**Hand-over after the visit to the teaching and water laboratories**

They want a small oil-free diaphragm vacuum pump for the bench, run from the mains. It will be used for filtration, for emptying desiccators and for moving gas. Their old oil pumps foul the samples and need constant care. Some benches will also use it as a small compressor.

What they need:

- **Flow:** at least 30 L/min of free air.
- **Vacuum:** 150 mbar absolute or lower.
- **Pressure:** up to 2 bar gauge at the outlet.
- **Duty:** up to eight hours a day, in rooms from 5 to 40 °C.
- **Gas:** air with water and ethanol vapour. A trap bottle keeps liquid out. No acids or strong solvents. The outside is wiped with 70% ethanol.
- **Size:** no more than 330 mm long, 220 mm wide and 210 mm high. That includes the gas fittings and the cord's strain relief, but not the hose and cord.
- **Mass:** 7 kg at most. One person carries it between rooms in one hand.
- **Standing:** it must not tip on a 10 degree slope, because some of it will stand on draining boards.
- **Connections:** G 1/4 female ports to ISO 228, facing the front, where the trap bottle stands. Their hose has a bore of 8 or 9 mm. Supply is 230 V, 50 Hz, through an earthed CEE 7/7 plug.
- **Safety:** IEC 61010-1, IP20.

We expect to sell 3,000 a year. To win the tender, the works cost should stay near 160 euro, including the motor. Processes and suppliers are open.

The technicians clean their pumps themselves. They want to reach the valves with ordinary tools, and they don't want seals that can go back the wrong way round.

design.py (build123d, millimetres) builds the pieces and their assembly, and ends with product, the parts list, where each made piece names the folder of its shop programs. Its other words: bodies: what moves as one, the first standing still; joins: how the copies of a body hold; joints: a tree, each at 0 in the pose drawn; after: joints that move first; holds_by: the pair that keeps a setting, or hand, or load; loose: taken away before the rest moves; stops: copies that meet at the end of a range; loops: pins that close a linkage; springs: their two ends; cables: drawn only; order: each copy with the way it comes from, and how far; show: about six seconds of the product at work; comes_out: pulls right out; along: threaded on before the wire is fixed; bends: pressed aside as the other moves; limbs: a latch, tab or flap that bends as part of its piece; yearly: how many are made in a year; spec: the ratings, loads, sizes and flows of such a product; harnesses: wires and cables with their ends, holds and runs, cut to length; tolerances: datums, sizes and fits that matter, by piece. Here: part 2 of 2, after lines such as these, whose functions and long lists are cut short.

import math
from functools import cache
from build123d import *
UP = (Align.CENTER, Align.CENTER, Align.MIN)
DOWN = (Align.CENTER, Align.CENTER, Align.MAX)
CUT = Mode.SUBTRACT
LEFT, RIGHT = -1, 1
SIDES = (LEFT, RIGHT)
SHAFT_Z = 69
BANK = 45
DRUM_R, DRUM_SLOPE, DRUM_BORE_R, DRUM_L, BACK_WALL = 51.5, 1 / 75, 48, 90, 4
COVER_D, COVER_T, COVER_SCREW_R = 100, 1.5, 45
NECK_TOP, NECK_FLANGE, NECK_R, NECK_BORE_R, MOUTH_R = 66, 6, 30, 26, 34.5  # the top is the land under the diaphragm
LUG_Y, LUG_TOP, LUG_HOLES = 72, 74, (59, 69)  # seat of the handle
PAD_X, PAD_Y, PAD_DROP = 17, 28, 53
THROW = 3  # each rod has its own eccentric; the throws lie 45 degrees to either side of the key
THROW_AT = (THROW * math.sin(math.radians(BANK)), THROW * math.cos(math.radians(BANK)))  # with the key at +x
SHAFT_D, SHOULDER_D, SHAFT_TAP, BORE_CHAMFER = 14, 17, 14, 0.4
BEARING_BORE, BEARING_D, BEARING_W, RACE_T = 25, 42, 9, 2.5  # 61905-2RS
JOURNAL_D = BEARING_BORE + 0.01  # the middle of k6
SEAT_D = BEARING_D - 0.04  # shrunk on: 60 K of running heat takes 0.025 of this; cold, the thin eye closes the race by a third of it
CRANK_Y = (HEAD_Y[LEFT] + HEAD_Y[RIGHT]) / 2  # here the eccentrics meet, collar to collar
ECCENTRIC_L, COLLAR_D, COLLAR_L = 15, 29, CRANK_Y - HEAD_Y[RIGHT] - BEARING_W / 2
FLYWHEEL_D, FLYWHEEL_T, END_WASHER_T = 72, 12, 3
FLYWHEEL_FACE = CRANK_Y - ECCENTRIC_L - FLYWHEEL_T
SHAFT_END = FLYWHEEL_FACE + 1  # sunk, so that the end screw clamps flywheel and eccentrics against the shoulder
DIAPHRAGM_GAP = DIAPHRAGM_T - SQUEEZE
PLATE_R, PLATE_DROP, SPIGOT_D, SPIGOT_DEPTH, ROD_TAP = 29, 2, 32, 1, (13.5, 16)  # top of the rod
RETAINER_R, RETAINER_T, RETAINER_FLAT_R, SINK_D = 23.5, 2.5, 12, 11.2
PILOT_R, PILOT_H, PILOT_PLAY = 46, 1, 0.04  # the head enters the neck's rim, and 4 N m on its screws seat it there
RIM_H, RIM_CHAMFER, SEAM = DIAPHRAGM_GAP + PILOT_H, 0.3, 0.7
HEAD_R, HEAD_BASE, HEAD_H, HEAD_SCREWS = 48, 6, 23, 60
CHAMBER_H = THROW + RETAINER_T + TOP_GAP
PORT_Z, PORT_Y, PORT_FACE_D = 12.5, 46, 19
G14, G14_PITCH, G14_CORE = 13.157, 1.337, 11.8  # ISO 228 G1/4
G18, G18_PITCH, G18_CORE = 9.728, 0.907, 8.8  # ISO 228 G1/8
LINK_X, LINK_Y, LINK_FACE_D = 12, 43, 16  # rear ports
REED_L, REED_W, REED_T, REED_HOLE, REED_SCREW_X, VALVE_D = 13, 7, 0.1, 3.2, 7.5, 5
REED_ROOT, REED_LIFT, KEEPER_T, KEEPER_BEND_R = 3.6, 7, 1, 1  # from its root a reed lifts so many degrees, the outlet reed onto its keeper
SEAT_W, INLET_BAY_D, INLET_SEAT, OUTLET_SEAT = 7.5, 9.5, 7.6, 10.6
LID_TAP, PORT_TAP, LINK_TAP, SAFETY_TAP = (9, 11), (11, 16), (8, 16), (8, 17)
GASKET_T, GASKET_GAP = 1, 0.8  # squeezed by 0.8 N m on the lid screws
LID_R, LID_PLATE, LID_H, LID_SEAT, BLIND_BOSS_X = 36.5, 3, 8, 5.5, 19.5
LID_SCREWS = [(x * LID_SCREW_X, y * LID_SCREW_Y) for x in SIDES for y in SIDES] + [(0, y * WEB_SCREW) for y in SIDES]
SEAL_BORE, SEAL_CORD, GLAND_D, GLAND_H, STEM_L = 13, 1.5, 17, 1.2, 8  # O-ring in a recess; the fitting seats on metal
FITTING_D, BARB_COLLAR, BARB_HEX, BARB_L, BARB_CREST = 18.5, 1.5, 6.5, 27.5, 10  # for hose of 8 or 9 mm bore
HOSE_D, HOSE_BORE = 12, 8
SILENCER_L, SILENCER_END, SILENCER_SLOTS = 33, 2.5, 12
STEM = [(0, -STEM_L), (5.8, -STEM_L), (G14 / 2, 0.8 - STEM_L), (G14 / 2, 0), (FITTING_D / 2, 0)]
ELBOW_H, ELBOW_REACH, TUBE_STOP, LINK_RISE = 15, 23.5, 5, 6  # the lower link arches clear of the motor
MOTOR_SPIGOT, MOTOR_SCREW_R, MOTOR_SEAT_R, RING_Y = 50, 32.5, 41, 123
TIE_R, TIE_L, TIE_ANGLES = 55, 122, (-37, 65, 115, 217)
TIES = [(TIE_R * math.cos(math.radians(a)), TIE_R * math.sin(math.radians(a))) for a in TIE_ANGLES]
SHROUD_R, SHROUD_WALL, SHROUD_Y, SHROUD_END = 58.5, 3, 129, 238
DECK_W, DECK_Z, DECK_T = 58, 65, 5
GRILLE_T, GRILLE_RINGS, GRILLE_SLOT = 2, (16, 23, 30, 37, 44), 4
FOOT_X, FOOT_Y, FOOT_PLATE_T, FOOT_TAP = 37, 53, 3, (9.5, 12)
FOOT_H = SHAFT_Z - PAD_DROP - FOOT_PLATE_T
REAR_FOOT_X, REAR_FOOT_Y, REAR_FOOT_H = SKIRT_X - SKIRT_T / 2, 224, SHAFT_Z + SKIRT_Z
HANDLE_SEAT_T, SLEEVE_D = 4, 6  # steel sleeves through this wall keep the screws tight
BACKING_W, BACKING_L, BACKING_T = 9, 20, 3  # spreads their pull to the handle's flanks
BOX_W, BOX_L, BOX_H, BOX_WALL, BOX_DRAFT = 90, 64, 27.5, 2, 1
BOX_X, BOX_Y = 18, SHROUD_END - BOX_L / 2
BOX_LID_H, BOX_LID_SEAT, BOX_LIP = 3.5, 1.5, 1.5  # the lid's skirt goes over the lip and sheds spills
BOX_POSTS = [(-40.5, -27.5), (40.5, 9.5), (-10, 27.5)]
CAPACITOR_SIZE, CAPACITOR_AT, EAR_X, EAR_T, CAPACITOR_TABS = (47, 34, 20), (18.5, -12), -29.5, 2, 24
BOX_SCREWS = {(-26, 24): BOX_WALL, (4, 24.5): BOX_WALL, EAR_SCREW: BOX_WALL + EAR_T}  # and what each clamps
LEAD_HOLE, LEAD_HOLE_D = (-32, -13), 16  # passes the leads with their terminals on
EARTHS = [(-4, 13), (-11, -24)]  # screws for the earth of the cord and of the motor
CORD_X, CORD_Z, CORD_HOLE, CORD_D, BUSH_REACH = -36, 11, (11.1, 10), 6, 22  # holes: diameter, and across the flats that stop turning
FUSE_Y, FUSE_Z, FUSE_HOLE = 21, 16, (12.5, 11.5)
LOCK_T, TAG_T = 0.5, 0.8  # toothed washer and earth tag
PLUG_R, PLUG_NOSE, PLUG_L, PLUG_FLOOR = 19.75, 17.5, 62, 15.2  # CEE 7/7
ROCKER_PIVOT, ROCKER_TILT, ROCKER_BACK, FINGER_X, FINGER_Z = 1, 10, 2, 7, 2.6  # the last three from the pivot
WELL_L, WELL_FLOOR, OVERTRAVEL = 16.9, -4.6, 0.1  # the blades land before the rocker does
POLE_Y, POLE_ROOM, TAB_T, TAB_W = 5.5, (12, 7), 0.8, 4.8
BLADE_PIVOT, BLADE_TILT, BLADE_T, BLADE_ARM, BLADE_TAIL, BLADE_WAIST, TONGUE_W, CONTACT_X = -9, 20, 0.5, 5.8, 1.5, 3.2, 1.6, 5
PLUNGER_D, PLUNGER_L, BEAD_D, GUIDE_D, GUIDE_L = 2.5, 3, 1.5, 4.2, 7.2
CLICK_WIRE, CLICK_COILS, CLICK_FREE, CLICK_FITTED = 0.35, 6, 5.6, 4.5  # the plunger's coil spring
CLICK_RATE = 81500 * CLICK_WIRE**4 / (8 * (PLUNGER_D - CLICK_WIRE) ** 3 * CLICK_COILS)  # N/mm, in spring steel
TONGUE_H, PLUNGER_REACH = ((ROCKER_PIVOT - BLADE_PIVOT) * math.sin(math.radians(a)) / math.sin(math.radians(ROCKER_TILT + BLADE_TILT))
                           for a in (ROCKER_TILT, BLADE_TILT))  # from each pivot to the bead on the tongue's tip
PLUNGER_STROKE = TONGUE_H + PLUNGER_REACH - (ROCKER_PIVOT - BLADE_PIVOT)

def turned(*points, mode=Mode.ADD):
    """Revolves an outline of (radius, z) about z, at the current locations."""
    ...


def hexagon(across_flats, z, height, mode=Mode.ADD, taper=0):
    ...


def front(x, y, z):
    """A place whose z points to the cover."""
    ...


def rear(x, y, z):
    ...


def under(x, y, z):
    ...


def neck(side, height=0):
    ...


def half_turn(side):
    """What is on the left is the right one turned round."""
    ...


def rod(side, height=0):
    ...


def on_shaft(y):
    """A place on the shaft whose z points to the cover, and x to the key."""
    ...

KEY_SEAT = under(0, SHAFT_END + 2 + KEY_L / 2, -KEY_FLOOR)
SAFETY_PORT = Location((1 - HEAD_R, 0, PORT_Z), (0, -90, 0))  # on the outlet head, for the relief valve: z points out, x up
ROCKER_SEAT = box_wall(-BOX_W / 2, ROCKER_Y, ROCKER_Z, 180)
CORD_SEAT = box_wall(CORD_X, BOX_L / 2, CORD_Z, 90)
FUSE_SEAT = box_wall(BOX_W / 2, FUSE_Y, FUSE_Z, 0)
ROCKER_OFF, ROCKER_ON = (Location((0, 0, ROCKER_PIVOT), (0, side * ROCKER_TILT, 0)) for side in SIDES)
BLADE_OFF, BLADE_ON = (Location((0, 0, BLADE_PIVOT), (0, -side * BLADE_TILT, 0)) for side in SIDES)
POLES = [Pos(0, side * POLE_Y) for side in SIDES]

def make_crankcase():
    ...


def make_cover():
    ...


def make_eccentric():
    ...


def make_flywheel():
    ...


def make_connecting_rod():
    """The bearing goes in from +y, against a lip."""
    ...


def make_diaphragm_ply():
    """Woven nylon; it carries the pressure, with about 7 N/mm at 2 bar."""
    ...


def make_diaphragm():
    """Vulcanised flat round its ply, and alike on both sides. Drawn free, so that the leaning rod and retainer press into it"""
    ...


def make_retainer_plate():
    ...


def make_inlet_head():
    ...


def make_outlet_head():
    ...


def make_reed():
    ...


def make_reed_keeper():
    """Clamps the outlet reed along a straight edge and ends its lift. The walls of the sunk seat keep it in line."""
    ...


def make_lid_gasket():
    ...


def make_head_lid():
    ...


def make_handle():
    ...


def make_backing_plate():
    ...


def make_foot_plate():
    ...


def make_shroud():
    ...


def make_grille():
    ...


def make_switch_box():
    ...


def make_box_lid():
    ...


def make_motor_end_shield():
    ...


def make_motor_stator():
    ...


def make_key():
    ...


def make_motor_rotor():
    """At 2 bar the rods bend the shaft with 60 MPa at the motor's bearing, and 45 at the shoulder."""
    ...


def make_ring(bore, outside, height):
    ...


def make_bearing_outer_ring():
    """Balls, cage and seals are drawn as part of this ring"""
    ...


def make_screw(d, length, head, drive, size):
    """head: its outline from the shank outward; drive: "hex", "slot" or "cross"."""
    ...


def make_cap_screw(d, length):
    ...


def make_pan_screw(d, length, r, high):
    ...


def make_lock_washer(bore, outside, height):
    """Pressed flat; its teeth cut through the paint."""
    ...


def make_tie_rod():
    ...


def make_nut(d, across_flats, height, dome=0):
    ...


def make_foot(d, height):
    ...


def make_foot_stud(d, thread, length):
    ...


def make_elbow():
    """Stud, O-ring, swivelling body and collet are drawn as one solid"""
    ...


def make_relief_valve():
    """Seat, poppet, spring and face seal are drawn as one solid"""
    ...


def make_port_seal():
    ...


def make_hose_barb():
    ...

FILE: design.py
def make_silencer():
    """Sold welded shut round its felt."""
    with BuildPart() as body:
        turned(*STEM, (FITTING_D / 2, SILENCER_END), (8.4, SILENCER_L, 1), (0, SILENCER_L))
        hexagon(12, SILENCER_L, 3)
        turned((0, -STEM_L), (4, -STEM_L), (4, SILENCER_END), (6.2, SILENCER_END), (6.2, SILENCER_L - SILENCER_END), (0, SILENCER_L - SILENCER_END), mode=CUT)
        with Locations((0, 0, 4)), PolarLocations(8, SILENCER_SLOTS):  # outlet slots between the ribs
            Box(5, 1.6, 21, align=UP, mode=CUT)
    return body.part


def make_hose():
    start = (PORT[RIGHT] * Pos(0, 0, BARB_HEX)).position
    tip = start + (0, BARB_HEX - BARB_L - 3, 0)
    with BuildPart() as hose:
        with BuildLine():
            Spline(tip, (60, -62, 125.5), (64, -121, 109), (48, -162, 72), (19, -165, 44), (-20, -143, 13), (-54, -101, 6.5),
                   tangents=((0, -1, 0), (-0.55, 0.85, 0)))
        with BuildSketch(front(*tip)):
            Circle(HOSE_D / 2)
            Circle(HOSE_BORE / 2, mode=CUT)
        sweep()
        with Locations(front(*start)):  # stretched over the barb
            end = (tip - start).length
            turned((HOSE_BORE / 2, 0), (6.2, 0), (6.7, 5), (6.7, end - 6), (HOSE_D / 2, end), (HOSE_BORE / 2, end))
    return hose.part


def pole_room():
    """The blade rocks on the mains terminal. Its tip lies on the floor when off, and under the load contact when on."""
    floor = (BLADE_OFF * Pos(BLADE_ARM, 0)).position.Z
    with BuildPart() as terminal:  # a knife edge between two ears
        with Locations((0, 0, floor)):
            Box(TAB_T, TAB_W, BLADE_PIVOT + 2 * BLADE_T - floor, align=UP)
        with BuildSketch(front(0, 0, BLADE_PIVOT)):
            Polygon((0, 0), (1, -1), (1, 2), (-1, 2), (-1, -1), align=None)
        extrude(amount=BLADE_WAIST / 2 + 0.1, both=True, mode=CUT)
    with BuildPart() as room:
        with Locations((0, 0, floor)):
            Box(*POLE_ROOM, WELL_FLOOR - floor, align=UP)
        add(terminal.part, mode=CUT)
        with Locations(BLADE_ON * Pos(CONTACT_X, 0, BLADE_T)):
            Box(2.5, TAB_W, TAB_T, align=(Align.MIN, Align.CENTER, Align.MIN), mode=CUT)
    return room.part


def make_switch_housing():
    """Its brass terminals are drawn as part of it, and the lamp is left out"""
    with BuildPart() as housing:
        Box(21, 24, 2, align=UP)
        fillet(housing.edges().filter_by(Axis.Z), 1)
        Box(18.9, 21.7, 12.5, align=DOWN)
        with BuildSketch(Plane.XZ):  # snap wedges
            Polygon((9.4, -1.8), (9.4, -8), (10.2, -3), (9.7, -1.8), align=None)
            mirror(about=Plane.YZ)
        extrude(amount=4.8, both=True)
        with Locations((0, 0, WELL_FLOOR)):
            Box(WELL_L, 20.3, 10, align=UP, mode=CUT)
        add([pole * pole_room() for pole in POLES], mode=CUT)
        with BuildPart():  # rib between the poles; its roof stops the rocker both ways
            with Locations((0, 0, WELL_FLOOR)):
                Box(WELL_L, 2, -WELL_FLOOR, align=UP)
            for end in (ROCKER_OFF, ROCKER_ON):
                split(bisect_by=Plane(end).offset(-ROCKER_BACK - OVERTRAVEL), keep=Keep.BOTTOM)
        with Locations(front(0, 0, ROCKER_PIVOT)):
            Cylinder(0.65, 21.2, mode=CUT)
        with Locations(*[(x, y, -12.5) for x, y in SWITCH_TABS.values()]):
            Box(TAB_T, TAB_W, 7.5, align=DOWN)
    return housing.part


def make_switch_rocker():
    """Off: its upper end is pressed."""
    with BuildPart() as rocker:
        with BuildSketch(ROCKER_OFF * front(0, 0, 0)):
            Circle(8.3)
            Polygon((0, 1.3), (-8.3, 2.8), (-8.3, -ROCKER_BACK), (8.3, -ROCKER_BACK), (8.3, 2.8), align=None, mode=Mode.INTERSECT)
        extrude(amount=10, both=True)
        with Locations(front(0, 0, ROCKER_PIVOT)):
            Cylinder(0.6, 21.1)
        with Locations(*[ROCKER_OFF * pole for pole in POLES]):  # guides for the plungers and their springs
            Cylinder(GUIDE_D / 2, GUIDE_L, align=DOWN)
            Cylinder(PLUNGER_D / 2 + 0.05, GUIDE_L, align=DOWN, mode=CUT)
    return rocker.part


def make_switch_plunger():
    """Its socket, at the origin, clips over the bead of the blade's tongue."""
    with BuildPart() as plunger:
        with Locations((0, 0, PLUNGER_REACH - CLICK_FITTED)):
            Cylinder(PLUNGER_D / 2, PLUNGER_L, align=DOWN)
        with BuildSketch(Plane.XZ):
            Circle(BEAD_D / 2 + 0.02)
            Polygon((0, 0.4), (-1.2, -1), (1.2, -1), align=None)  # mouth, in which the tongue swings
        extrude(amount=PLUNGER_D, both=True, mode=CUT)
    return plunger.part


def make_switch_blade():
    with BuildPart() as blade:
        with BuildSketch():
            with Locations(((BLADE_ARM - BLADE_TAIL) / 2, 0)):
                Rectangle(BLADE_ARM + BLADE_TAIL, TAB_W)
            with GridLocations(0, TAB_W, 1, 2):  # notches for the terminal's ears
                Rectangle(TAB_T + 0.5, TAB_W - BLADE_WAIST, mode=CUT)
            Rectangle(BLADE_TAIL, TONGUE_W, align=(Align.MAX, Align.CENTER), mode=CUT)
        extrude(amount=BLADE_T)
        Box(BLADE_T, TONGUE_W, TONGUE_H, align=UP)  # tongue, bent up from the tail and curled to a bead
        with Locations(front(0, 0, TONGUE_H)):
            Cylinder(BEAD_D / 2, TONGUE_W)
    return blade.part


def make_fuse_holder():
    r, flat = (size / 2 - 0.1 for size in FUSE_HOLE)
    with BuildPart() as holder:
        turned((0, -23), (5, -23), (5, -8), (r, -6), (r + 0.6, -2.1), (r, -2.1), (r, 0), (0, 0))
        Box(20, 2 * flat, 50, mode=Mode.INTERSECT)
        turned((0, 0), (7.5, 0), (7.5, 2), (5.5, 2), (5.5, 9), (0, 9))
        with Locations((0, 0, -23)), GridLocations(0, 7, 1, 2):
            Box(4.8, 0.5, 7, align=DOWN)
    return holder.part


def make_cord_bush():
    """Moulded on the cord, which leaves along +x; the cores run on unbroken into the box."""
    r, flat = (size / 2 for size in CORD_HOLE)
    with BuildPart() as bush:
        turned((0, -4), (r, -4), (r + 0.8, -2), (r, -2), (r, 0), (0, 0))
        Box(20, 2 * flat, 10, mode=Mode.INTERSECT)
        turned((0, 0), (7, 0), (7, 3), (6, 3), (6, BUSH_REACH + 6), (0, BUSH_REACH + 6))
        fillet(bush.edges().sort_by(Axis.Z)[-1], 5)
        with Locations(Location((0, 0, BUSH_REACH), (0, 90, 0))):
            Cone(4.5, 3.6, 8, align=UP)
    return bush.part


def make_plug():
    with BuildPart() as plug:
        turned((0, 0), (18.4, 0), (18.4, PLUG_NOSE), (PLUG_R, PLUG_NOSE), (PLUG_R, 21.5), (9, 38), (6, 38), (4.2, PLUG_L), (0, PLUG_L))
        with GridLocations(0, 2 * PLUG_FLOOR + 10, 1, 2):  # channels for the socket's earth clips
            Box(9, 10, PLUG_NOSE, align=UP, mode=CUT)
    return plug.part


def make_plug_contacts():
    with BuildPart() as contacts:
        with GridLocations(19, 0, 2, 1):
            Cylinder(4.8 / 2, 19, align=DOWN)
        fillet(contacts.edges().group_by(Axis.Z)[0], 1.7)
        with GridLocations(0, 2 * PLUG_FLOOR + 0.8, 1, 2):
            Box(5, 0.8, PLUG_NOSE, align=UP)
    return contacts.part


def make_capacitor():
    length, height, thickness = CAPACITOR_SIZE
    with BuildPart() as case:
        Box(length, height, thickness, align=UP)
        fillet(case.edges().filter_by(Axis.Y), 1)
        with BuildSketch(), Locations((EAR_X, 0)):  # ear
            with Locations((3, 0)):
                RectangleRounded(16, 12, 4)
            Circle(4.3 / 2, mode=CUT)
        extrude(amount=EAR_T)
        with Locations((0, height / 2 + 4, thickness / 2)), GridLocations(CAPACITOR_TABS, 0, 2, 1):
            Box(0.8, 8, 4.8)
    return case.part


# Places in the product
AXIS = Pos(0, 0, SHAFT_Z)
HEAD = {side: AXIS * neck(side, NECK_TOP + DIAPHRAGM_GAP) for side in SIDES}
LID = {side: HEAD[side] * Pos(0, 0, HEAD_H + GASKET_GAP) for side in SIDES}
PORT = {side: HEAD[side] * front(0, -PORT_Y, PORT_Z) for side in SIDES}
VALVE = {side: HEAD[side] * half_turn(side) * Pos(REED_SCREW_X, 0) for side in SIDES}
REEDS = [VALVE[side] * seat for side in SIDES for seat in (Location((0, 0, INLET_SEAT), (0, 180, 0)), Pos(0, 0, OUTLET_SEAT))]
ELBOWS = [rear(*(HEAD[side] * Pos(room * side * LINK_X, LINK_Y, PORT_Z)).position) * Rot(0, 0, 90 + (90 + rise) * side)
          for side in SIDES for room, rise in ((-1, 0), (1, LINK_RISE))]
DIAPHRAGMS = [AXIS * neck(side, NECK_TOP + DIAPHRAGM_GAP / 2) for side in SIDES]
BEARINGS = [AXIS * rod(side) * front(0, BEARING_W / 2, 0) for side in SIDES]
BOX = AXIS * Pos(BOX_X, BOX_Y, DECK_Z)
CAPACITOR = BOX * Pos(*CAPACITOR_AT, BOX_WALL)
SWITCH_TABS = {"L in": (0, -POLE_Y), "N in": (0, POLE_Y), "L out": (7, -POLE_Y), "N out": (7, POLE_Y)}
GUIDES, BLADES = ([BOX * ROCKER_SEAT * off * pole for pole in POLES] for off in (ROCKER_OFF, BLADE_OFF))
PLUG = Location((-385, 265, 19.1), -90) * Rot(0, 105, 90) * Pos(0, 0, -21.5)

if __name__ == "__main__":
    eccentric, connecting_rod, retainer = make_eccentric(), make_connecting_rod(), make_retainer_plate()
    diaphragm, ply = make_diaphragm(), make_diaphragm_ply()
    reed, keeper, gasket, head_lid = make_reed(), make_reed_keeper(), make_lid_gasket(), make_head_lid()
    inner_ring, outer_ring = make_ring(BEARING_BORE, BEARING_BORE + 2 * RACE_T, BEARING_W), make_bearing_outer_ring()
    m5x16, m5x12, m4x16, m4x14 = make_cap_screw(5, 16), make_cap_screw(5, 12), make_cap_screw(4, 16), make_cap_screw(4, 14)
    cheese_screw = make_screw(4, 10, [(2, 0), (3.5, 0), (3.4, 2.2), (3, 2.6)], "slot", 8)
    retainer_screw = make_screw(5, 16, [(2.5, -3.1), (5.6, 0)], "hex", 3)
    reed_screw = make_screw(3, 8, [(1.5, 0), (2.85, 0), (2.6, 0.7), (1.3, 1.65)], "hex", 2)
    tie_rod, sleeve = make_tie_rod(), make_ring(4.3, SLEEVE_D, HANDLE_SEAT_T)
    tapping_screw, earth_screw = make_pan_screw(2.9, 9.5, 2.75, 2.4), make_pan_screw(4, 6, 4, 3.1)
    m3_washer, m4_washer, port_seal = make_ring(3.2, 7, 0.5), make_ring(4.3, 9, 0.8), make_port_seal()
    m3_nut, m4_nut, dome_nut = make_nut(3, 5.5, 2.4), make_nut(4, 7, 3.2), make_nut(5, 8, 4, dome=10)
    elbow, lock_washer = make_elbow(), make_lock_washer(4.3, 8, LOCK_T)
    front_foot, front_stud = make_foot(20, FOOT_H), make_foot_stud(20, 5, 8)
    rear_foot, rear_stud = make_foot(18, REAR_FOOT_H), make_foot_stud(18, 4, 8)
    plunger, blade, click_spring = make_switch_plunger(), make_switch_blade(), make_ring(PLUNGER_D - 2 * CLICK_WIRE, PLUNGER_D, CLICK_FITTED)
    assembly = Compound(children=[
        AXIS * make_crankcase(),  # Crankcase-1
        front(0, COVER_T, SHAFT_Z) * make_cover(),  # Cover-1
        *[front(0, 0, SHAFT_Z) * p * cheese_screw for p in PolarLocations(COVER_SCREW_R, 4, 45)],  # Cheese screw
        AXIS * make_motor_end_shield(),  # Motor end shield-1
        AXIS * make_motor_stator(),  # Motor stator-1
        AXIS * make_motor_rotor(),  # Motor rotor-1
        *[front(0, DRUM_L - BACK_WALL, SHAFT_Z) * p * m5x12 for p in PolarLocations(MOTOR_SCREW_R, 4)],  # Flange screw, thread lock
        AXIS * KEY_SEAT * make_key(),  # Parallel key-1
        *[AXIS * Pos(0, CRANK_Y) * half_turn(s) * on_shaft(0) * eccentric for s in SIDES],  # Eccentric
        AXIS * on_shaft(FLYWHEEL_FACE + FLYWHEEL_T) * make_flywheel(),  # Flywheel-1
        AXIS * on_shaft(FLYWHEEL_FACE) * make_ring(5.5, 20, END_WASHER_T),  # End washer-1
        AXIS * on_shaft(FLYWHEEL_FACE - END_WASHER_T) * m5x16,  # End screw, thread lock-1
        *[p * inner_ring for p in BEARINGS],  # Bearing inner ring
        *[p * outer_ring for p in BEARINGS],  # Bearing outer ring
        *[AXIS * rod(s) * connecting_rod for s in SIDES],  # Connecting rod
        *[p * diaphragm for p in DIAPHRAGMS],  # Diaphragm
        *[p * ply for p in DIAPHRAGMS],  # Diaphragm ply
        *[AXIS * rod(s, NECK_TOP + DIAPHRAGM_GAP) * retainer for s in SIDES],  # Retainer plate
        *[AXIS * rod(s, NECK_TOP + DIAPHRAGM_GAP + RETAINER_T) * retainer_screw for s in SIDES],  # Retainer screw, thread lock
        HEAD[LEFT] * make_outlet_head(),  # Outlet head-1
        HEAD[RIGHT] * make_inlet_head(),  # Inlet head-1
        *[HEAD[s] * Pos(0, 0, HEAD_BASE) * p * m5x16 for s in SIDES for p in GridLocations(HEAD_SCREWS, HEAD_SCREWS, 2, 2)],  # Head screw
        *[p * reed for p in REEDS],  # Reed
        *[p * Pos(0, 0, REED_T) * keeper for p in REEDS[1::2]],  # Reed keeper
        *[p * Pos(0, 0, REED_T + KEEPER_T) * m3_washer for p in REEDS[1::2]],  # Reed washer
        *[p * Pos(0, 0, REED_T) * reed_screw for p in REEDS[::2]],  # Reed screw, thread lock
        *[p * Pos(0, 0, REED_T + KEEPER_T + 0.5) * m3_nut for p in REEDS[1::2]],  # Reed nut
        *[LID[s] * Pos(0, 0, -(GASKET_T + GASKET_GAP) / 2) * gasket for s in SIDES],  # Lid gasket
        *[LID[s] * head_lid for s in SIDES],  # Head lid
        *[LID[s] * Pos(x, y, LID_SEAT) * m4x14 for s in SIDES for x, y in LID_SCREWS],  # Cap screw, thread lock
        *[p * elbow for p in ELBOWS],  # Elbow
        HEAD[LEFT] * SAFETY_PORT * make_relief_valve(),  # Relief valve-1
        *[PORT[s] * Pos(0, 0, -GLAND_H / 2) * port_seal for s in SIDES],  # Port seal
        PORT[RIGHT] * make_hose_barb(),  # Hose barb-1
        Location() * make_hose(),  # Hose-1
        PORT[LEFT] * Rot(0, 0, -BANK) * make_silencer(),  # Silencer shell-1
        PORT[LEFT] * Pos(0, 0, SILENCER_END) * make_ring(8, 12, SILENCER_L - 2 * SILENCER_END),  # Silencer felt-1
        AXIS * make_handle(),  # Handle-1
        *[AXIS * rear(0, LUG_Y, z) * sleeve for z in LUG_HOLES],  # Spacer sleeve
        AXIS * rear(0, LUG_Y + HANDLE_SEAT_T, sum(LUG_HOLES) / 2) * make_backing_plate(),  # Backing plate-1
        *[AXIS * rear(0, LUG_Y + HANDLE_SEAT_T + BACKING_T, z) * m4x16 for z in LUG_HOLES],  # Handle screw, thread lock
        Pos(0, 0, FOOT_H) * make_foot_plate(),  # Foot plate-1
        *[under(s * PAD_X, PAD_Y, FOOT_H) * lock_washer for s in SIDES],  # Toothed lock washer
        *[under(s * PAD_X, PAD_Y, FOOT_H - LOCK_T) * cheese_screw for s in SIDES],  # Cheese screw
        *[Pos(s * FOOT_X, FOOT_Y, FOOT_H) * front_foot for s in SIDES],  # Front foot
        *[Pos(s * FOOT_X, FOOT_Y, FOOT_H) * front_stud for s in SIDES],  # Front foot stud
        *[Pos(s * FOOT_X, FOOT_Y, FOOT_H + FOOT_PLATE_T) * dome_nut for s in SIDES],  # Dome nut, thread lock
        AXIS * make_shroud(),  # Shroud-1
        *[Pos(s * REAR_FOOT_X, REAR_FOOT_Y, REAR_FOOT_H) * rear_foot for s in SIDES],  # Rear foot
        *[Pos(s * REAR_FOOT_X, REAR_FOOT_Y, REAR_FOOT_H) * rear_stud for s in SIDES],  # Rear foot stud, thread lock
        front(0, SHROUD_END + GRILLE_T, SHAFT_Z) * make_grille(),  # Grille-1
        *[AXIS * front(x, RING_Y, z) * tie_rod for x, z in TIES],  # Tie rod
        *[AXIS * rear(x, SHROUD_END + GRILLE_T, z) * lock_washer for x, z in TIES],  # Toothed lock washer
        *[AXIS * rear(x, SHROUD_END + GRILLE_T + LOCK_T, z) * m4_nut for x, z in TIES],  # Tie nut
        CAPACITOR * make_capacitor(),  # Capacitor-1
        BOX * make_switch_box(),  # Switch box-1
        *[BOX * Pos(*p, z) * m4_washer for p, z in BOX_SCREWS.items()],  # Washer
        *[BOX * Pos(*p, z + 0.8) * lock_washer for p, z in BOX_SCREWS.items()],  # Toothed lock washer
        *[BOX * Pos(*p, z + 0.8 + LOCK_T) * cheese_screw for p, z in BOX_SCREWS.items()],  # Cheese screw
        *[BOX * Pos(x, y) * lock_washer for x, y in EARTHS],  # Toothed lock washer
        *[BOX * Pos(x, y, LOCK_T + TAG_T) * earth_screw for x, y in EARTHS],  # Earth screw
        BOX * ROCKER_SEAT * make_switch_housing(),  # Switch housing-1
        BOX * ROCKER_SEAT * make_switch_rocker(),  # Switch rocker-1
        *[p * Pos(0, 0, -CLICK_FITTED) * click_spring for p in GUIDES],  # Switch spring
        *[p * Pos(0, 0, -PLUNGER_REACH) * plunger for p in GUIDES],  # Switch plunger
        *[p * blade for p in BLADES],  # Switch contact blade
        BOX * FUSE_SEAT * make_fuse_holder(),  # Fuse holder-1
        BOX * CORD_SEAT * make_cord_bush(),  # Cord strain relief-1
        PLUG * make_plug(),  # Mains plug-1
        PLUG * make_plug_contacts(),  # Mains plug contacts-1
        BOX * Pos(0, 0, BOX_H) * make_box_lid(),  # Box lid-1
        *[BOX * Pos(x, y, BOX_H + BOX_LID_SEAT) * tapping_screw for x, y in BOX_POSTS],  # Tapping screw
    ])


def at(place, x=0, y=0, z=0):
    return [round(v, 3) for v in (place * Pos(x, y, z)).position]


def way(place, x=0, y=0, z=1):
    return [round(v, 4) for v in (place * Pos(x, y, z)).position - place.position]


def copies(name, first, last):
    return [f"{name}-{k}" for k in range(first, last + 1)]


def thread(d, pitch, place, depth, male=False):
    return {"male": male, "d": d, "pitch": pitch, "from": at(place), "to": at(place, z=-depth)}


def made(folder, material, finish, **more):
    return {"folder": folder, "material": material, "finish": finish, **more}


def bought(name, material, finish, grams, **more):
    return {"bought": name, "material": material, "finish": finish, "grams": grams, **more}


def put(names, source, travel=30):
    return {"put": [names] if isinstance(names, str) else names, "from": source, "travel": travel}


def rod_steps(k, side):
    """Pressed together on the bench, the eye warm, and lowered through the neck."""
    mouth = way(rod(side), 0, 1, 0)
    return [{"group": f"rod {k}", "steps": [{"put": [f"Connecting rod-{k}"]}, put([f"Bearing inner ring-{k}", f"Bearing outer ring-{k}"], mouth),
                                            put(f"Eccentric-{k}", mouth)]},
            {"put": [f"@rod {k}"], "path": [way(neck(side), -side * THROW, 0, 0), way(neck(side), z=110)]}]


def head_steps(k, side, plate):
    out, into, along_rod = way(neck(side)), way(neck(side), z=-1), way(rod(side))
    return [{"group": f"diaphragm {k}", "steps": [{"put": [f"Diaphragm ply-{k}"]}, put(f"Diaphragm-{k}", out)]},
            put(f"@diaphragm {k}", out), put(f"Retainer plate-{k}", along_rod), put(f"Retainer screw, thread lock-{k}", along_rod),
            {"group": f"head {k}", "steps": [
                {"put": [plate]}, put(f"Reed-{2 * k - 1}", into), put(f"Reed screw, thread lock-{k}", into),
                put(f"Reed-{2 * k}", out), put(f"Reed keeper-{k}", out), put(f"Reed washer-{k}", out), put(f"Reed nut-{k}", out)]},
            put(f"@head {k}", out), put(copies("Head screw", 4 * k - 3, 4 * k), out, 40),
            put(f"Lid gasket-{k}", out), put(f"Head lid-{k}", out), put(copies("Cap screw, thread lock", 6 * k - 5, 6 * k), out)]


def link(name, left, right, length, after):
    """The tube is heat-set to its shape, and passes the collets to its stops as the elbows are swivelled toward each other."""
    ends, holds, depth = {}, {}, ELBOW_REACH - TUBE_STOP
    for end, k in (("left", left), ("right", right)):
        place, out = ELBOWS[k - 1], way(ELBOWS[k - 1], 1, 0, 0)
        ends[end] = {"on": f"Elbow-{k}", "by": "fitting", "at": at(place, TUBE_STOP, 0, ELBOW_H), "out": out}
        holds[f"{end} collet"] = {"by": f"Elbow-{k}", "at": at(place, ELBOW_REACH, 0, ELBOW_H), "along": out}
    return {"name": name, "after": after, "ends": ends, "holds": holds, "runs": [["left", depth, "left collet", length, "right collet", depth, "right"]],
            "cables": [{"kind": "PTFE hose 8x6", "d": 8, "from": "left", "to": "right"}]}


def earth_tag(k):
    return {"on": f"Earth screw-{k}", "by": "ring M4", "at": at(BOX, *EARTHS[k - 1], LOCK_T), "out": [-1, 0, 0], "row": ABOVE}


def spade(tab):
    return {"on": "Switch housing-1", "by": "spade 4.8", "at": at(BOX * ROCKER_SEAT, *SWITCH_TABS[tab], -16), "out": way(ROCKER_SEAT, z=-1)}


def in_box(*points):
    return [at(BOX, *point) for point in points]


FRONT, REAR, ABOVE, BELOW = [0, -1, 0], [0, 1, 0], [0, 0, 1], [0, 0, -1]
WHITE, GREY = "#e9eae6 paint", "#7d858c plastic"
MOTOR = "capacitor-run induction motor 230 V 170 W, 1400 rpm, flange B14, pump shaft 17 stepped to 14 x 41 with keyway, with fan, five leads and thermal switch"
BEARING = "sealed deep groove ball bearing 61905-2RS C4, 25 x 42 x 9"
SILENCER = "plastic silencer G1/4 with felt insert"
SWITCH = f"lit rocker switch 21 x 24, cut-out 19.2 x 22, 2-pole, 6 A, 230 V, 3 N; its springs {CLICK_RATE:.2f} N/mm, free length {CLICK_FREE}"
MAINS_PLUG = "moulded earthed mains plug CEE 7/7, 10 A"
FRONT_FOOT, REAR_FOOT = "cylindrical rubber foot 20 x 13, stud M5 x 8", "cylindrical rubber foot 18 x 9, stud M4 x 8"  # made to order
PORT_THREADS = [thread(G14, G14_PITCH, front(0, -PORT_Y, PORT_Z), PORT_TAP[0]),
                *[thread(G18, G18_PITCH, rear(s * LINK_X, LINK_Y, PORT_Z), LINK_TAP[0]) for s in SIDES]]
STEM_THREAD = thread(G14, G14_PITCH, Pos(), STEM_L, male=True)
STEM_TURNS = round(360 * (STEM_L - GLAND_H) / G14_PITCH)
HOSE_GRIP = BARB_L - BARB_HEX
ROCKER_SWING = 2 * ROCKER_TILT
WEIGHT = 59
CORD_COIL = [at(Location((-345, 260, CORD_D / 2), -30 * k), y=0.8 * k - 94) for k in range(25)]
SWITCH_PARTS = ["Switch housing-1", "Switch rocker-1", *[f"Switch {name}-{k}" for k in (1, 2) for name in ("spring", "plunger", "contact blade")]]
CLICK = [*copies("Switch spring", 1, 2), *[[f"Switch plunger-{k}", f"Switch contact blade-{k}"] for k in (1, 2)]]
CLICK_CURVE = [[0, 3.2], [2, 2.8], [6, 1.7], [11, 0], [15, -1.2], [19.5, -2.5], [ROCKER_SWING, 0]]  # past dead centre it runs by itself, until the blades land
REED_NAMES = ("left inlet reed", "left outlet reed", "right inlet reed", "right outlet reed")

product = {
    "name": "Twin-head diaphragm laboratory vacuum pump, 30 L/min",
    "yearly": 3000,
    "pieces": {
        "Crankcase": made("crankcase", "aluminium A380", WHITE),
        "Cover": made("cover", "aluminium 5052-H32", WHITE),
        "Eccentric": made("eccentric", "free-cutting steel 11SMnPb30", "blackened steel"),
        "Flywheel": made("flywheel", "free-cutting steel 11SMnPb30", "blackened steel"),
        "Connecting rod": made("connecting_rod", "aluminium A380", "aluminium"),
        "Diaphragm": made("diaphragm", "rubber CR", "black rubber"),
        "Diaphragm ply": made("diaphragm_ply", "fabric", "white fabric"),
        "Retainer plate": made("retainer_plate", "aluminium 6061-T6", "aluminium"),
        "Inlet head": made("inlet_head", "aluminium A380", WHITE, threads=PORT_THREADS),
        "Outlet head": made("outlet_head", "aluminium A380", WHITE, threads=[*PORT_THREADS, thread(G18, G18_PITCH, SAFETY_PORT, SAFETY_TAP[0])]),
        "Reed": made("reed", "stainless spring steel 301", "stainless steel", flexible=True),
        "Reed keeper": made("reed_keeper", "stainless steel 304", "stainless steel"),
        "Lid gasket": made("lid_gasket", "rubber CR", "black rubber"),
        "Head lid": made("head_lid", "aluminium A380", WHITE),
        "Handle": made("handle", "PA6-GF30", "#541a33 plastic"),
        "Backing plate": made("backing_plate", "structural steel S355", "zinc steel"),
        "Foot plate": made("foot_plate", "structural steel S355", WHITE),
        "Shroud": made("shroud", "aluminium 6063-T6", WHITE),
        "Grille": made("grille", "structural steel S355", WHITE),
        "Switch box": made("switch_box", "PC-ABS V0", "black plastic"),
        "Box lid": made("box_lid", "PC-ABS V0", "black plastic"),
        "Motor end shield": bought(MOTOR, "aluminium", "light grey paint", 280, threads=[
            *[thread(5, 0.8, front(0, DRUM_L, 0) * p, 10) for p in PolarLocations(MOTOR_SCREW_R, 4)],
            *[thread(4, 0.7, rear(x, SHROUD_Y, z), SHROUD_Y - RING_Y) for x, z in TIES]]),
        "Motor stator": bought(MOTOR, "electrical steel", "black paint", 2300),
        "Motor rotor": bought(MOTOR, "steel C45", "steel", 430, threads=[thread(5, 0.8, on_shaft(SHAFT_END), SHAFT_TAP)]),
        "Bearing inner ring": bought(BEARING, "bearing steel 100Cr6", "steel", 15),
        "Bearing outer ring": bought(BEARING, "bearing steel 100Cr6", "steel", 28),
        "Parallel key": bought("parallel key DIN6885 A 5 x 5 x 36, steel C45", "steel C45", "bright steel", 6.8),
        "End washer": bought("shaft end washer 5.5 x 20 x 3", "steel C45", "blackened steel", 6.8),
        "Spacer sleeve": bought("steel spacer sleeve 4.3 x 6 x 4", "zinc steel", "zinc steel", 0.4),
        "Elbow": bought("PVDF swivel tube fitting, angled, G1/8 with captive face seal, for 8 mm tube", "PVDF", "light grey plastic", 9,
                        threads=[thread(G18, G18_PITCH, Pos(), 6, male=True)]),
        "Relief valve": bought("relief valve G1/8 with captive face seal, set at 2.2 bar, passes 45 L/min of free air at 2.5 bar", "brass, nickel plated", "nickel", 14,
                               threads=[thread(G18, G18_PITCH, Pos(), 6, male=True)]),
        "Port seal": {"bought": f"ORING {SEAL_BORE}x{SEAL_CORD}", "material": "rubber FKM", "finish": "dark grey rubber"},
        "Hose barb": bought("hose barb fitting G1/4, hose 8 to 9 mm, straight, nylon", "PA6", "#555a60 plastic", 3, threads=[STEM_THREAD]),
        "Hose": bought("silicone laboratory hose 8 x 12, Shore A 70", "silicone", "#ecdfa6 rubber", 26, tube=HOSE_D),
        "Silencer shell": bought(SILENCER, "PP", GREY, 4, threads=[STEM_THREAD]),
        "Silencer felt": bought(SILENCER, "felt", "dark grey felt", 0.5),
        "Front foot": bought(FRONT_FOOT, "rubber", "#5c6062 rubber", 5),
        "Front foot stud": bought(FRONT_FOOT, "zinc steel", "zinc steel", 4, threads=[thread(5, 0.8, Pos(0, 0, 8), 8, male=True)]),
        "Rear foot": bought(REAR_FOOT, "rubber", "#5c6062 rubber", 2.5),
        "Rear foot stud, thread lock": bought(REAR_FOOT, "zinc steel", "zinc steel", 3, threads=[thread(4, 0.7, Pos(0, 0, 8), 8, male=True)]),
        "Capacitor": bought("run capacitor 4 uF 450 V, 47 x 34 x 20, with ear and 4.8 tabs", "pbt filled with film and resin", "black plastic", 42),
        "Switch housing": bought(SWITCH, "pa66", "black plastic", 5),
        "Switch rocker": bought(SWITCH, "pc", "#e8802a plastic", 1.6),
        "Switch spring": bought(SWITCH, "spring steel", "steel", 0.04),
        "Switch plunger": bought(SWITCH, "pa66", "white plastic", 0.01),
        "Switch contact blade": bought(SWITCH, "brass, silver plated", "silver", 0.17),
        "Fuse holder": bought("snap-in panel fuse holder 5 x 20, 4.8 tabs, with fuse T 1.6 A 250 V", "pa66", "black plastic", 6),
        "Cord strain relief": bought("right-angle snap-in strain relief, moulded on the cord set, hole 11.1 x 10", "pvc", "black plastic", 4),
        "Mains plug": bought(MAINS_PLUG, "pvc", "black plastic", 45),
        "Mains plug contacts": bought(MAINS_PLUG, "brass, nickel plated", "nickel", 7),
        "Cheese screw": bought("slotted cheese-head screw ISO 1207 M4x10", "zinc steel", WHITE, 1.5, threads=[thread(4, 0.7, Pos(), 10, male=True)]),
        "Flange screw, thread lock": {"bought": "ISO4762 M5x12"},
        "Head screw": {"bought": "ISO4762 M5x16", "finish": WHITE},
        "Cap screw, thread lock": {"bought": "ISO4762 M4x14", "finish": WHITE},
        "Toothed lock washer": bought("toothed lock washer DIN 6797 A 4.3", "spring steel", "zinc steel", 0.11),
        "Tie rod": {"bought": f"ROD M4x{TIE_L}"},  # with their toothed washers they also earth the grille to the motor
        "Tie nut": {"bought": "ISO4032 M4"},
        "End screw, thread lock": {"bought": "ISO4762 M5x16"},
        "Handle screw, thread lock": {"bought": "ISO4762 M4x16"},
        "Retainer screw, thread lock": {"bought": "ISO10642 M5x16", "material": "stainless steel 316", "finish": "stainless steel"},
        "Reed screw, thread lock": {"bought": "ISO7380 M3x8", "material": "stainless steel 316", "finish": "stainless steel"},
        "Reed washer": {"bought": "ISO7089 M3", "material": "stainless steel 316", "finish": "stainless steel"},
        "Reed nut": {"bought": "ISO4032 M3", "material": "stainless steel 316", "finish": "stainless steel"},
        "Washer": {"bought": "ISO7089 M4"},
        "Dome nut, thread lock": {"bought": "DIN1587 M5", "finish": "nickel"},
        "Earth screw": {"bought": "ISO7045 M4x6"},
        "Tapping screw": {"bought": "TAPPING 2.9x9.5", "finish": "zinc steel"},
    },
    "bodies": {
        "frame": ["Crankcase-1"],
        "crank": ["Motor rotor-1", "Parallel key-1", *copies("Eccentric", 1, 2), *copies("Bearing inner ring", 1, 2),
                  "Flywheel-1", "End washer-1", "End screw, thread lock-1"],
        **{body: [f"{name}-{k}" for name in ("Connecting rod", "Bearing outer ring", "Retainer plate", "Retainer screw, thread lock")]
           for k, body in ((1, "left rod"), (2, "right rod"))},
        "rocker": ["Switch rocker-1", *copies("Switch spring", 1, 2)],
        **{f"{name} {k}": [f"Switch {name}-{k}"] for k in (1, 2) for name in ("plunger", "contact blade")},
        "barb": ["Hose barb-1"],
        "hose": ["Hose-1"],
        "silencer": ["Silencer shell-1", "Silencer felt-1"],
    },
    "joins": [
        *[[f"Bearing outer ring-{k}", f"Connecting rod-{k}", "press"] for k in (1, 2)],
        *[[f"Bearing inner ring-{k}", f"Eccentric-{k}", "press"] for k in (1, 2)],
        *[[f"Diaphragm-{k}", f"Diaphragm ply-{k}", "overmould"] for k in (1, 2)],
        *[[name, "Switch box-1", "snap"] for name in ("Switch housing-1", "Fuse holder-1", "Cord strain relief-1")],
    ],
    "joints": [
        {"name": "shaft", "type": "hinge", "on": "frame", "moves": "crank", "at": [0, DRUM_L, SHAFT_Z], "axis": REAR},
        *[{"name": body, "type": "hinge", "on": "crank", "moves": body, "at": at(AXIS * rod(side)), "axis": REAR}
          for side, body in ((LEFT, "left rod"), (RIGHT, "right rod"))],
        {"name": "rocker", "type": "hinge", "on": "frame", "moves": "rocker", "at": at(BOX * ROCKER_SEAT, z=ROCKER_PIVOT), "axis": way(ROCKER_SEAT, 0, 1, 0),
         "range": [0, ROCKER_SWING], "holds_by": ["Switch plunger-1", "Switch contact blade-1"]},
        *[{"name": f"plunger {k}", "type": "slide", "on": "rocker", "moves": f"plunger {k}", "at": at(p, z=-PLUNGER_REACH), "axis": way(p),
           "range": [0, round(PLUNGER_STROKE, 3)]} for k, p in enumerate(GUIDES, 1)],
        *[{"name": f"contact blade {k}", "type": "hinge", "on": "frame", "moves": f"contact blade {k}", "at": at(p), "axis": way(p, 0, -1, 0),
           "range": [0, 2 * BLADE_TILT]} for k, p in enumerate(BLADES, 1)],
        {"name": "barb", "type": "screw", "on": "frame", "moves": "barb", "at": at(PORT[RIGHT]), "axis": FRONT, "pitch": G14_PITCH,
         "range": [0, STEM_TURNS], "comes_out": True},
        {"name": "hose", "type": "slide", "on": "barb", "moves": "hose", "at": at(PORT[RIGHT], z=BARB_L), "axis": FRONT, "range": [0, HOSE_GRIP],
         "loose": True, "holds_by": ["Hose-1", "Hose barb-1"]},
        {"name": "silencer", "type": "screw", "on": "frame", "moves": "silencer", "at": at(PORT[LEFT]), "axis": FRONT, "pitch": G14_PITCH,
         "range": [0, STEM_TURNS], "comes_out": True},
    ],
    "loops": [
        *[{"between": ["frame", body], "type": "slot", "at": at(AXIS * rod(side, NECK_TOP + DIAPHRAGM_GAP / 2)), "axis": REAR, "along": way(neck(side))}
          for side, body in ((LEFT, "left rod"), (RIGHT, "right rod"))],
        *[{"between": [f"plunger {k}", f"contact blade {k}"], "at": at(p, z=TONGUE_H), "axis": way(p, 0, 1, 0)} for k, p in enumerate(BLADES, 1)]],
    "springs": [{"copy": f"Switch spring-{k}", "from": ["rocker", at(p)], "to": [f"plunger {k}", at(p, z=-CLICK_FITTED)]} for k, p in enumerate(GUIDES, 1)],
    "bends": [[f"{layer}-{k}", f"{name}-{k}"] for k in (1, 2) for layer in ("Diaphragm", "Diaphragm ply") for name in ("Connecting rod", "Retainer plate")],
    "limbs": [{"name": name, "of": f"Reed-{k}", "box": [[REED_ROOT, -REED_W, -1], [REED_L + REED_W, REED_W, 1]],
               "at": at(place, REED_ROOT), "axis": way(place, 0, -1, 0), "range": [0, REED_LIFT]} for k, (name, place) in enumerate(zip(REED_NAMES, REEDS), 1)],
    "stops": [*[{"joint": name, "at": REED_LIFT, "between": [name, f"Reed keeper-{k}"]} for k, name in enumerate(REED_NAMES[1::2], 1)],
              *[{"joint": "rocker", "at": end, "between": ["Switch contact blade-1", "Switch housing-1"]} for end in (0, ROCKER_SWING)]],
    "harnesses": [
        link("Inlet link", 1, 3, 53, "Handle screw, thread lock-2"),
        link("Outlet link", 2, 4, 86, "Elbow-4"),  # its elbows swivel up only until the inlet elbows are in

        {"name": "Motor leads", "after": "Switch housing-1",  # long enough to draw through the deck before the shroud covers their root
         "ends": {"winding": {"on": "Motor stator-1", "by": "lead", "at": at(BOX, *LEAD_HOLE, 40 - DECK_Z), "out": ABOVE, "row": FRONT, "pitch": 2.5},
                  **{name: {"on": "Capacitor-1", "by": "flag", "at": at(CAPACITOR, side * CAPACITOR_TABS / 2, 22, 12.4), "out": ABOVE}
                     for name, side in (("z1", LEFT), ("z2", RIGHT))},
                  "l_out": spade("L out"), "n_out": spade("N out"), "earth": earth_tag(2)},
         "runs": [["winding", 110, *in_box((-30, -12, 10), (-18, -8, 20), (-9, 4, 18), (-8, 12, 9)), "l_out"],
                  ["winding", 100, *in_box((-32, -10, 12), (-22, -13, 20), (-10, -9, 13), (-9, 0, 8)), "n_out"],
                  ["winding", 100, *in_box((-30, -15, 9), (-21, -18, 17), (-22, -25, 22), (-32, -24, 20), (-35, -23, 10)), "earth"],
                  ["winding", 120, *in_box((-35, -12, 14), (-24, -6, 25), (-6, 8, 25)), "z1"],
                  ["winding", 132, *in_box((-33, -15, 14), (-22, -14, 24), (14, 0, 25)), "z2"]],
         "wires": [["L2", "l_out.1", "winding.1", "0.5 mm2 brown 600 V", 0.85], ["N2", "n_out.1", "winding.2", "0.5 mm2 blue 600 V", 0.85],
                   ["Z1", "z1.1", "winding.3", "0.5 mm2 black 600 V", 0.4], ["Z2", "z2.1", "winding.4", "0.5 mm2 red 600 V", 0.4],
                   ["PE", "earth.1", "winding.5", "0.75 mm2 green-yellow"]]},
        {"name": "Mains wiring", "after": "Cord strain relief-1",  # L, N and PE are the cord's own cores
         "ends": {"cord": {"on": "Cord strain relief-1", "by": "lead", "at": at(BOX * CORD_SEAT, z=-4), "out": way(CORD_SEAT, z=-1), "row": BELOW, "pitch": 2.5},
                  **{name: {"on": "Fuse holder-1", "by": "spade 4.8", "at": at(BOX * FUSE_SEAT, 0, y, -26), "out": way(FUSE_SEAT, z=-1)}
                     for name, y in (("fuse_in", 3.5), ("fuse_out", -3.5))},
                  "l_in": spade("L in"), "n_in": spade("N in"), "earth": earth_tag(1)},
         "runs": [["cord", 60, "fuse_in"], ["cord", 65, "n_in"], ["fuse_out", 28, "l_in"],
                  ["cord", 90, *in_box((-28, 21, 14), (-18, 21, 22), (-11, 21, 16), (-19, 20, 9), (-28, 17, 5)), "earth"]],  # the last to go taut
         "wires": [["L", "cord.1", "fuse_in.1", "0.75 mm2 brown", 0.85], ["N", "cord.2", "n_in.1", "0.75 mm2 blue", 0.85],
                   ["PE", "cord.3", "earth.1", "0.75 mm2 green-yellow"], ["L1", "fuse_out.1", "l_in.1", "0.75 mm2 brown", 0.85]]},
        {"name": "Mains cord",  # H05VV-F cord set with plug and strain relief moulded on
         "ends": {"pump": {"on": "Cord strain relief-1", "by": "mould", "at": at(BOX * CORD_SEAT, 8, 0, BUSH_REACH), "out": way(CORD_SEAT, 1, 0, 0)},
                  "supply": {"on": "Mains plug-1", "by": "mould", "at": at(PLUG, z=PLUG_L), "out": way(PLUG)}},
         "runs": [["pump", 1500, [-30, 260, 98], [-52, 256, 60], [-78, 246, 41], [-109, 235, 28], [-137, 222, 15],
                   [-163, 213, 5], [-186, 202, 3], [-211, 188, 3], [-240, 180, 3], *CORD_COIL, "supply"]],
         "cables": [{"kind": "3x0.75 mains cable", "d": CORD_D, "from": "supply", "to": "pump",
                     "cores": [["L", "1", "1", "brown", 0.85], ["N", "2", "2", "blue", 0.85], ["PE", "3", "3", "green-yellow"]]}]},
    ],
    "order": [
        {"put": ["Crankcase-1"]}, *rod_steps(1, LEFT), *rod_steps(2, RIGHT),
        {"group": "motor", "steps": [{"put": ["Motor end shield-1", "Motor stator-1", "Motor rotor-1"]}, put("Parallel key-1", BELOW)]},
        put("@motor", REAR, 100), put(copies("Flange screw, thread lock", 1, 4), FRONT, 110),
        put("Flywheel-1", FRONT, 50), put("End washer-1", FRONT), put("End screw, thread lock-1", FRONT, 40),
        *head_steps(1, LEFT, "Outlet head-1"), *head_steps(2, RIGHT, "Inlet head-1"),
        put(["Elbow-2", "Elbow-4"], REAR), put(["Elbow-1", "Elbow-3"], REAR), put("Cover-1", FRONT), put(copies("Cheese screw", 1, 4), FRONT),
        {"group": "front feet", "steps": [{"put": ["Foot plate-1"]}, put(copies("Front foot", 1, 2) + copies("Front foot stud", 1, 2), BELOW),
                                          put(copies("Dome nut, thread lock", 1, 2), ABOVE)]},
        put("@front feet", BELOW), put(copies("Toothed lock washer", 1, 2), BELOW), put(copies("Cheese screw", 5, 6), BELOW),
        put(copies("Tie rod", 1, 4), REAR), put("Shroud-1", REAR, 120), put("Grille-1", REAR),
        put(copies("Toothed lock washer", 3, 6), REAR), put(copies("Tie nut", 1, 4), REAR),
        put(copies("Rear foot", 1, 2) + copies("Rear foot stud, thread lock", 1, 2), BELOW),
        put("Switch box-1", ABOVE, 80), put("Capacitor-1", ABOVE), put(copies("Washer", 1, 3), ABOVE),  # the box goes straight down over the leads
        put(copies("Toothed lock washer", 7, 11), ABOVE), put(copies("Cheese screw", 7, 9), ABOVE, 40),
        put(SWITCH_PARTS, way(ROCKER_SEAT)), put("Fuse holder-1", way(FUSE_SEAT)), put("Cord strain relief-1", way(CORD_SEAT)),
        put(copies("Earth screw", 1, 2), ABOVE, 40), put("Box lid-1", ABOVE), put(copies("Tapping screw", 1, 3), ABOVE),
        {"group": "handle", "steps": [{"put": ["Handle-1"]}, put(copies("Spacer sleeve", 1, 2), FRONT)]},
        put("@handle", ABOVE, 80),
        *[{"put": names, "path": [[0, 17, 0], [0, 0, 6], [0, 20, 0], [-14, 0, 0], [0, 0, 80]]}  # over the outlet link
          for names in (["Backing plate-1"], copies("Handle screw, thread lock", 1, 2))],
        put("Relief valve-1", way(HEAD[LEFT] * SAFETY_PORT)),
        put(copies("Port seal", 1, 2), FRONT), put(["Silencer shell-1", "Silencer felt-1"], FRONT), put("Hose barb-1", FRONT), put("Hose-1", FRONT),
        put(["Mains plug-1", "Mains plug contacts-1"], ABOVE),  # comes moulded on the cord
    ],
    "show": [{"move": {"rocker": ROCKER_SWING}, "seconds": 0.6}, {"light": True, "seconds": 0.4},
             {"move": {"shaft": 1440}, "seconds": 4.4, "steady": True}, {"move": {"rocker": 0}, "seconds": 0.6}],
    "tolerances": {  # the close places are the chain that sets the gap over the retainer
        "Crankcase": {"general": "ISO 2768-mK", "datums": [[30, DRUM_L, 20], [0, DRUM_L - 1, 0]],
                      "features": [{"at": [MOTOR_SPIGOT / 2, DRUM_L - 1, 0], "size": "H7"},
                                   *[{"at": at(neck(s, NECK_TOP + RIM_H), PILOT_R + 0.6), "place": 0.05} for s in SIDES],
                                   *[{"at": at(neck(s, NECK_TOP + 2), PILOT_R), "size": "H8", "position": 0.1} for s in SIDES]]},
        "Eccentric": {"datums": [[-9, 0, 0], [-SHAFT_D / 2, 0, ECCENTRIC_L / 2]],
                      "features": [{"at": [-SHAFT_D / 2, 0, ECCENTRIC_L / 2], "size": "H7"}, {"at": [0, 11, ECCENTRIC_L], "place": 0.05},
                                   {"at": at(Pos(*THROW_AT), JOURNAL_D / 2, 0, ECCENTRIC_L / 2), "size": "js6", "position": 0.05, "ra": 0.8}]},
        "Connecting rod": {"datums": [[SEAT_D / 2, 0, 0]],
                           "features": [{"at": [SEAT_D / 2, 0, 0], "size": "JS6"}, {"at": [10, 0, NECK_TOP - SPIGOT_DEPTH], "place": 0.04}]},
        "Retainer plate": {"datums": [[10, 0, -DIAPHRAGM_GAP - SPIGOT_DEPTH]], "features": [{"at": [10, 0, RETAINER_T], "place": 0.03}]},
        **{name: {"datums": [[PILOT_R + 1, 0, PILOT_H]],
                  "features": [{"at": [0, 8, CHAMBER_H], "place": 0.03}, {"at": [PILOT_R - PILOT_PLAY, 0, PILOT_H / 2], "size": "js8"}]}
           for name in ("Inlet head", "Outlet head")},
    },
    "spec": {
        "volts": 230, "watts": 170, "ip": 20, "rpm": 1400, "bar": 2, "grams": 5980, "range_c": [5, 40], "meets": ["air", "water", "ethanol"],
        "mates": [["Inlet head-1", "G1/4"], ["Outlet head-1", "G1/4"]],
        "wetted": ["Hose-1", "Hose barb-1", "Inlet head-1", "Outlet head-1", "Head lid-1", "Lid gasket-1", "Reed-1", "Diaphragm-1",
                   "Retainer plate-1", "Elbow-1", "Relief valve-1", "Silencer shell-1", "Silencer felt-1", "Port seal-1",
                   "Retainer screw, thread lock-1", "Reed screw, thread lock-1", "Reed keeper-1", "Reed washer-1", "Reed nut-1"],  # and the two PTFE links
        "flows": [{"of": "air", "bar": 2, "in": at(PORT[RIGHT], z=BARB_L - 2), "out": at(PORT[LEFT], z=SILENCER_END),
                   "open": dict.fromkeys(REED_NAMES, REED_LIFT), "shut": dict.fromkeys(REED_NAMES, 0)}],
        "loads": [{"on": "Handle-1", "newtons": 4 * WEIGHT, "way": ABOVE, "at": [0, 152, SHAFT_Z + 124.5]}, {"joint": "shaft", "newton_metres": 1.5}],
        "acts": [
            {"act": "lift", "mate": "bench", "grip": "Handle-1", "at": [0, 152, SHAFT_Z + 131], "by": ["weight"],
             "curve": [[0, 0], [1, WEIGHT], [100, WEIGHT]], "source": "worked"},
            *[{"act": f"screw in {name}", "joint": name, "from": STEM_TURNS, "to": 0, "grip": grip, "at": at(PORT[side], z=z), "hold": "Crankcase-1",
               "by": [[grip, f"Port seal-{k}"]], "curve": [[STEM_TURNS, 10], [80, 20], [8, 250], [0, 500]], "source": "worked"}
              for k, side, name, grip, z in ((1, LEFT, "silencer", "Silencer shell-1", SILENCER_L), (2, RIGHT, "barb", "Hose barb-1", BARB_HEX - 2.5))],
            {"act": "hose on barb", "joint": "hose", "from": HOSE_GRIP, "to": 0, "grip": "Hose-1", "at": at(PORT[RIGHT], z=BARB_L + 8), "hold": "Handle-1",
             "by": [["Hose-1", "Hose barb-1"]], "curve": [[HOSE_GRIP, 0], [16, 22], [11, 42], [6, 60], [0, 66]], "source": "worked"},
            {"act": "key press, switch on", "joint": "rocker", "from": 0, "to": ROCKER_SWING, "grip": "Switch rocker-1", "hold": "Crankcase-1",
             "at": at(BOX * ROCKER_SEAT * ROCKER_OFF, FINGER_X, 0, FINGER_Z), "by": CLICK, "curve": CLICK_CURVE, "source": "worked"},
            {"act": "key press, switch off", "joint": "rocker", "from": ROCKER_SWING, "to": 0, "grip": "Switch rocker-1", "hold": "Crankcase-1",
             "at": at(BOX * ROCKER_SEAT * ROCKER_OFF, -FINGER_X, 0, FINGER_Z), "by": CLICK,
             "curve": [[ROCKER_SWING - angle, force] for angle, force in CLICK_CURVE], "source": "worked"},
            {"act": "hose off barb", "joint": "hose", "from": 0, "to": HOSE_GRIP, "grip": "Hose-1", "at": at(PORT[RIGHT], z=BARB_L + 8), "hold": "Handle-1",
             "by": [["Hose-1", "Hose barb-1"]], "curve": [[0, 0], [1, 70], [6, 60], [11, 42], [16, 22], [HOSE_GRIP, 0]], "source": "worked"},
        ],
    },
}
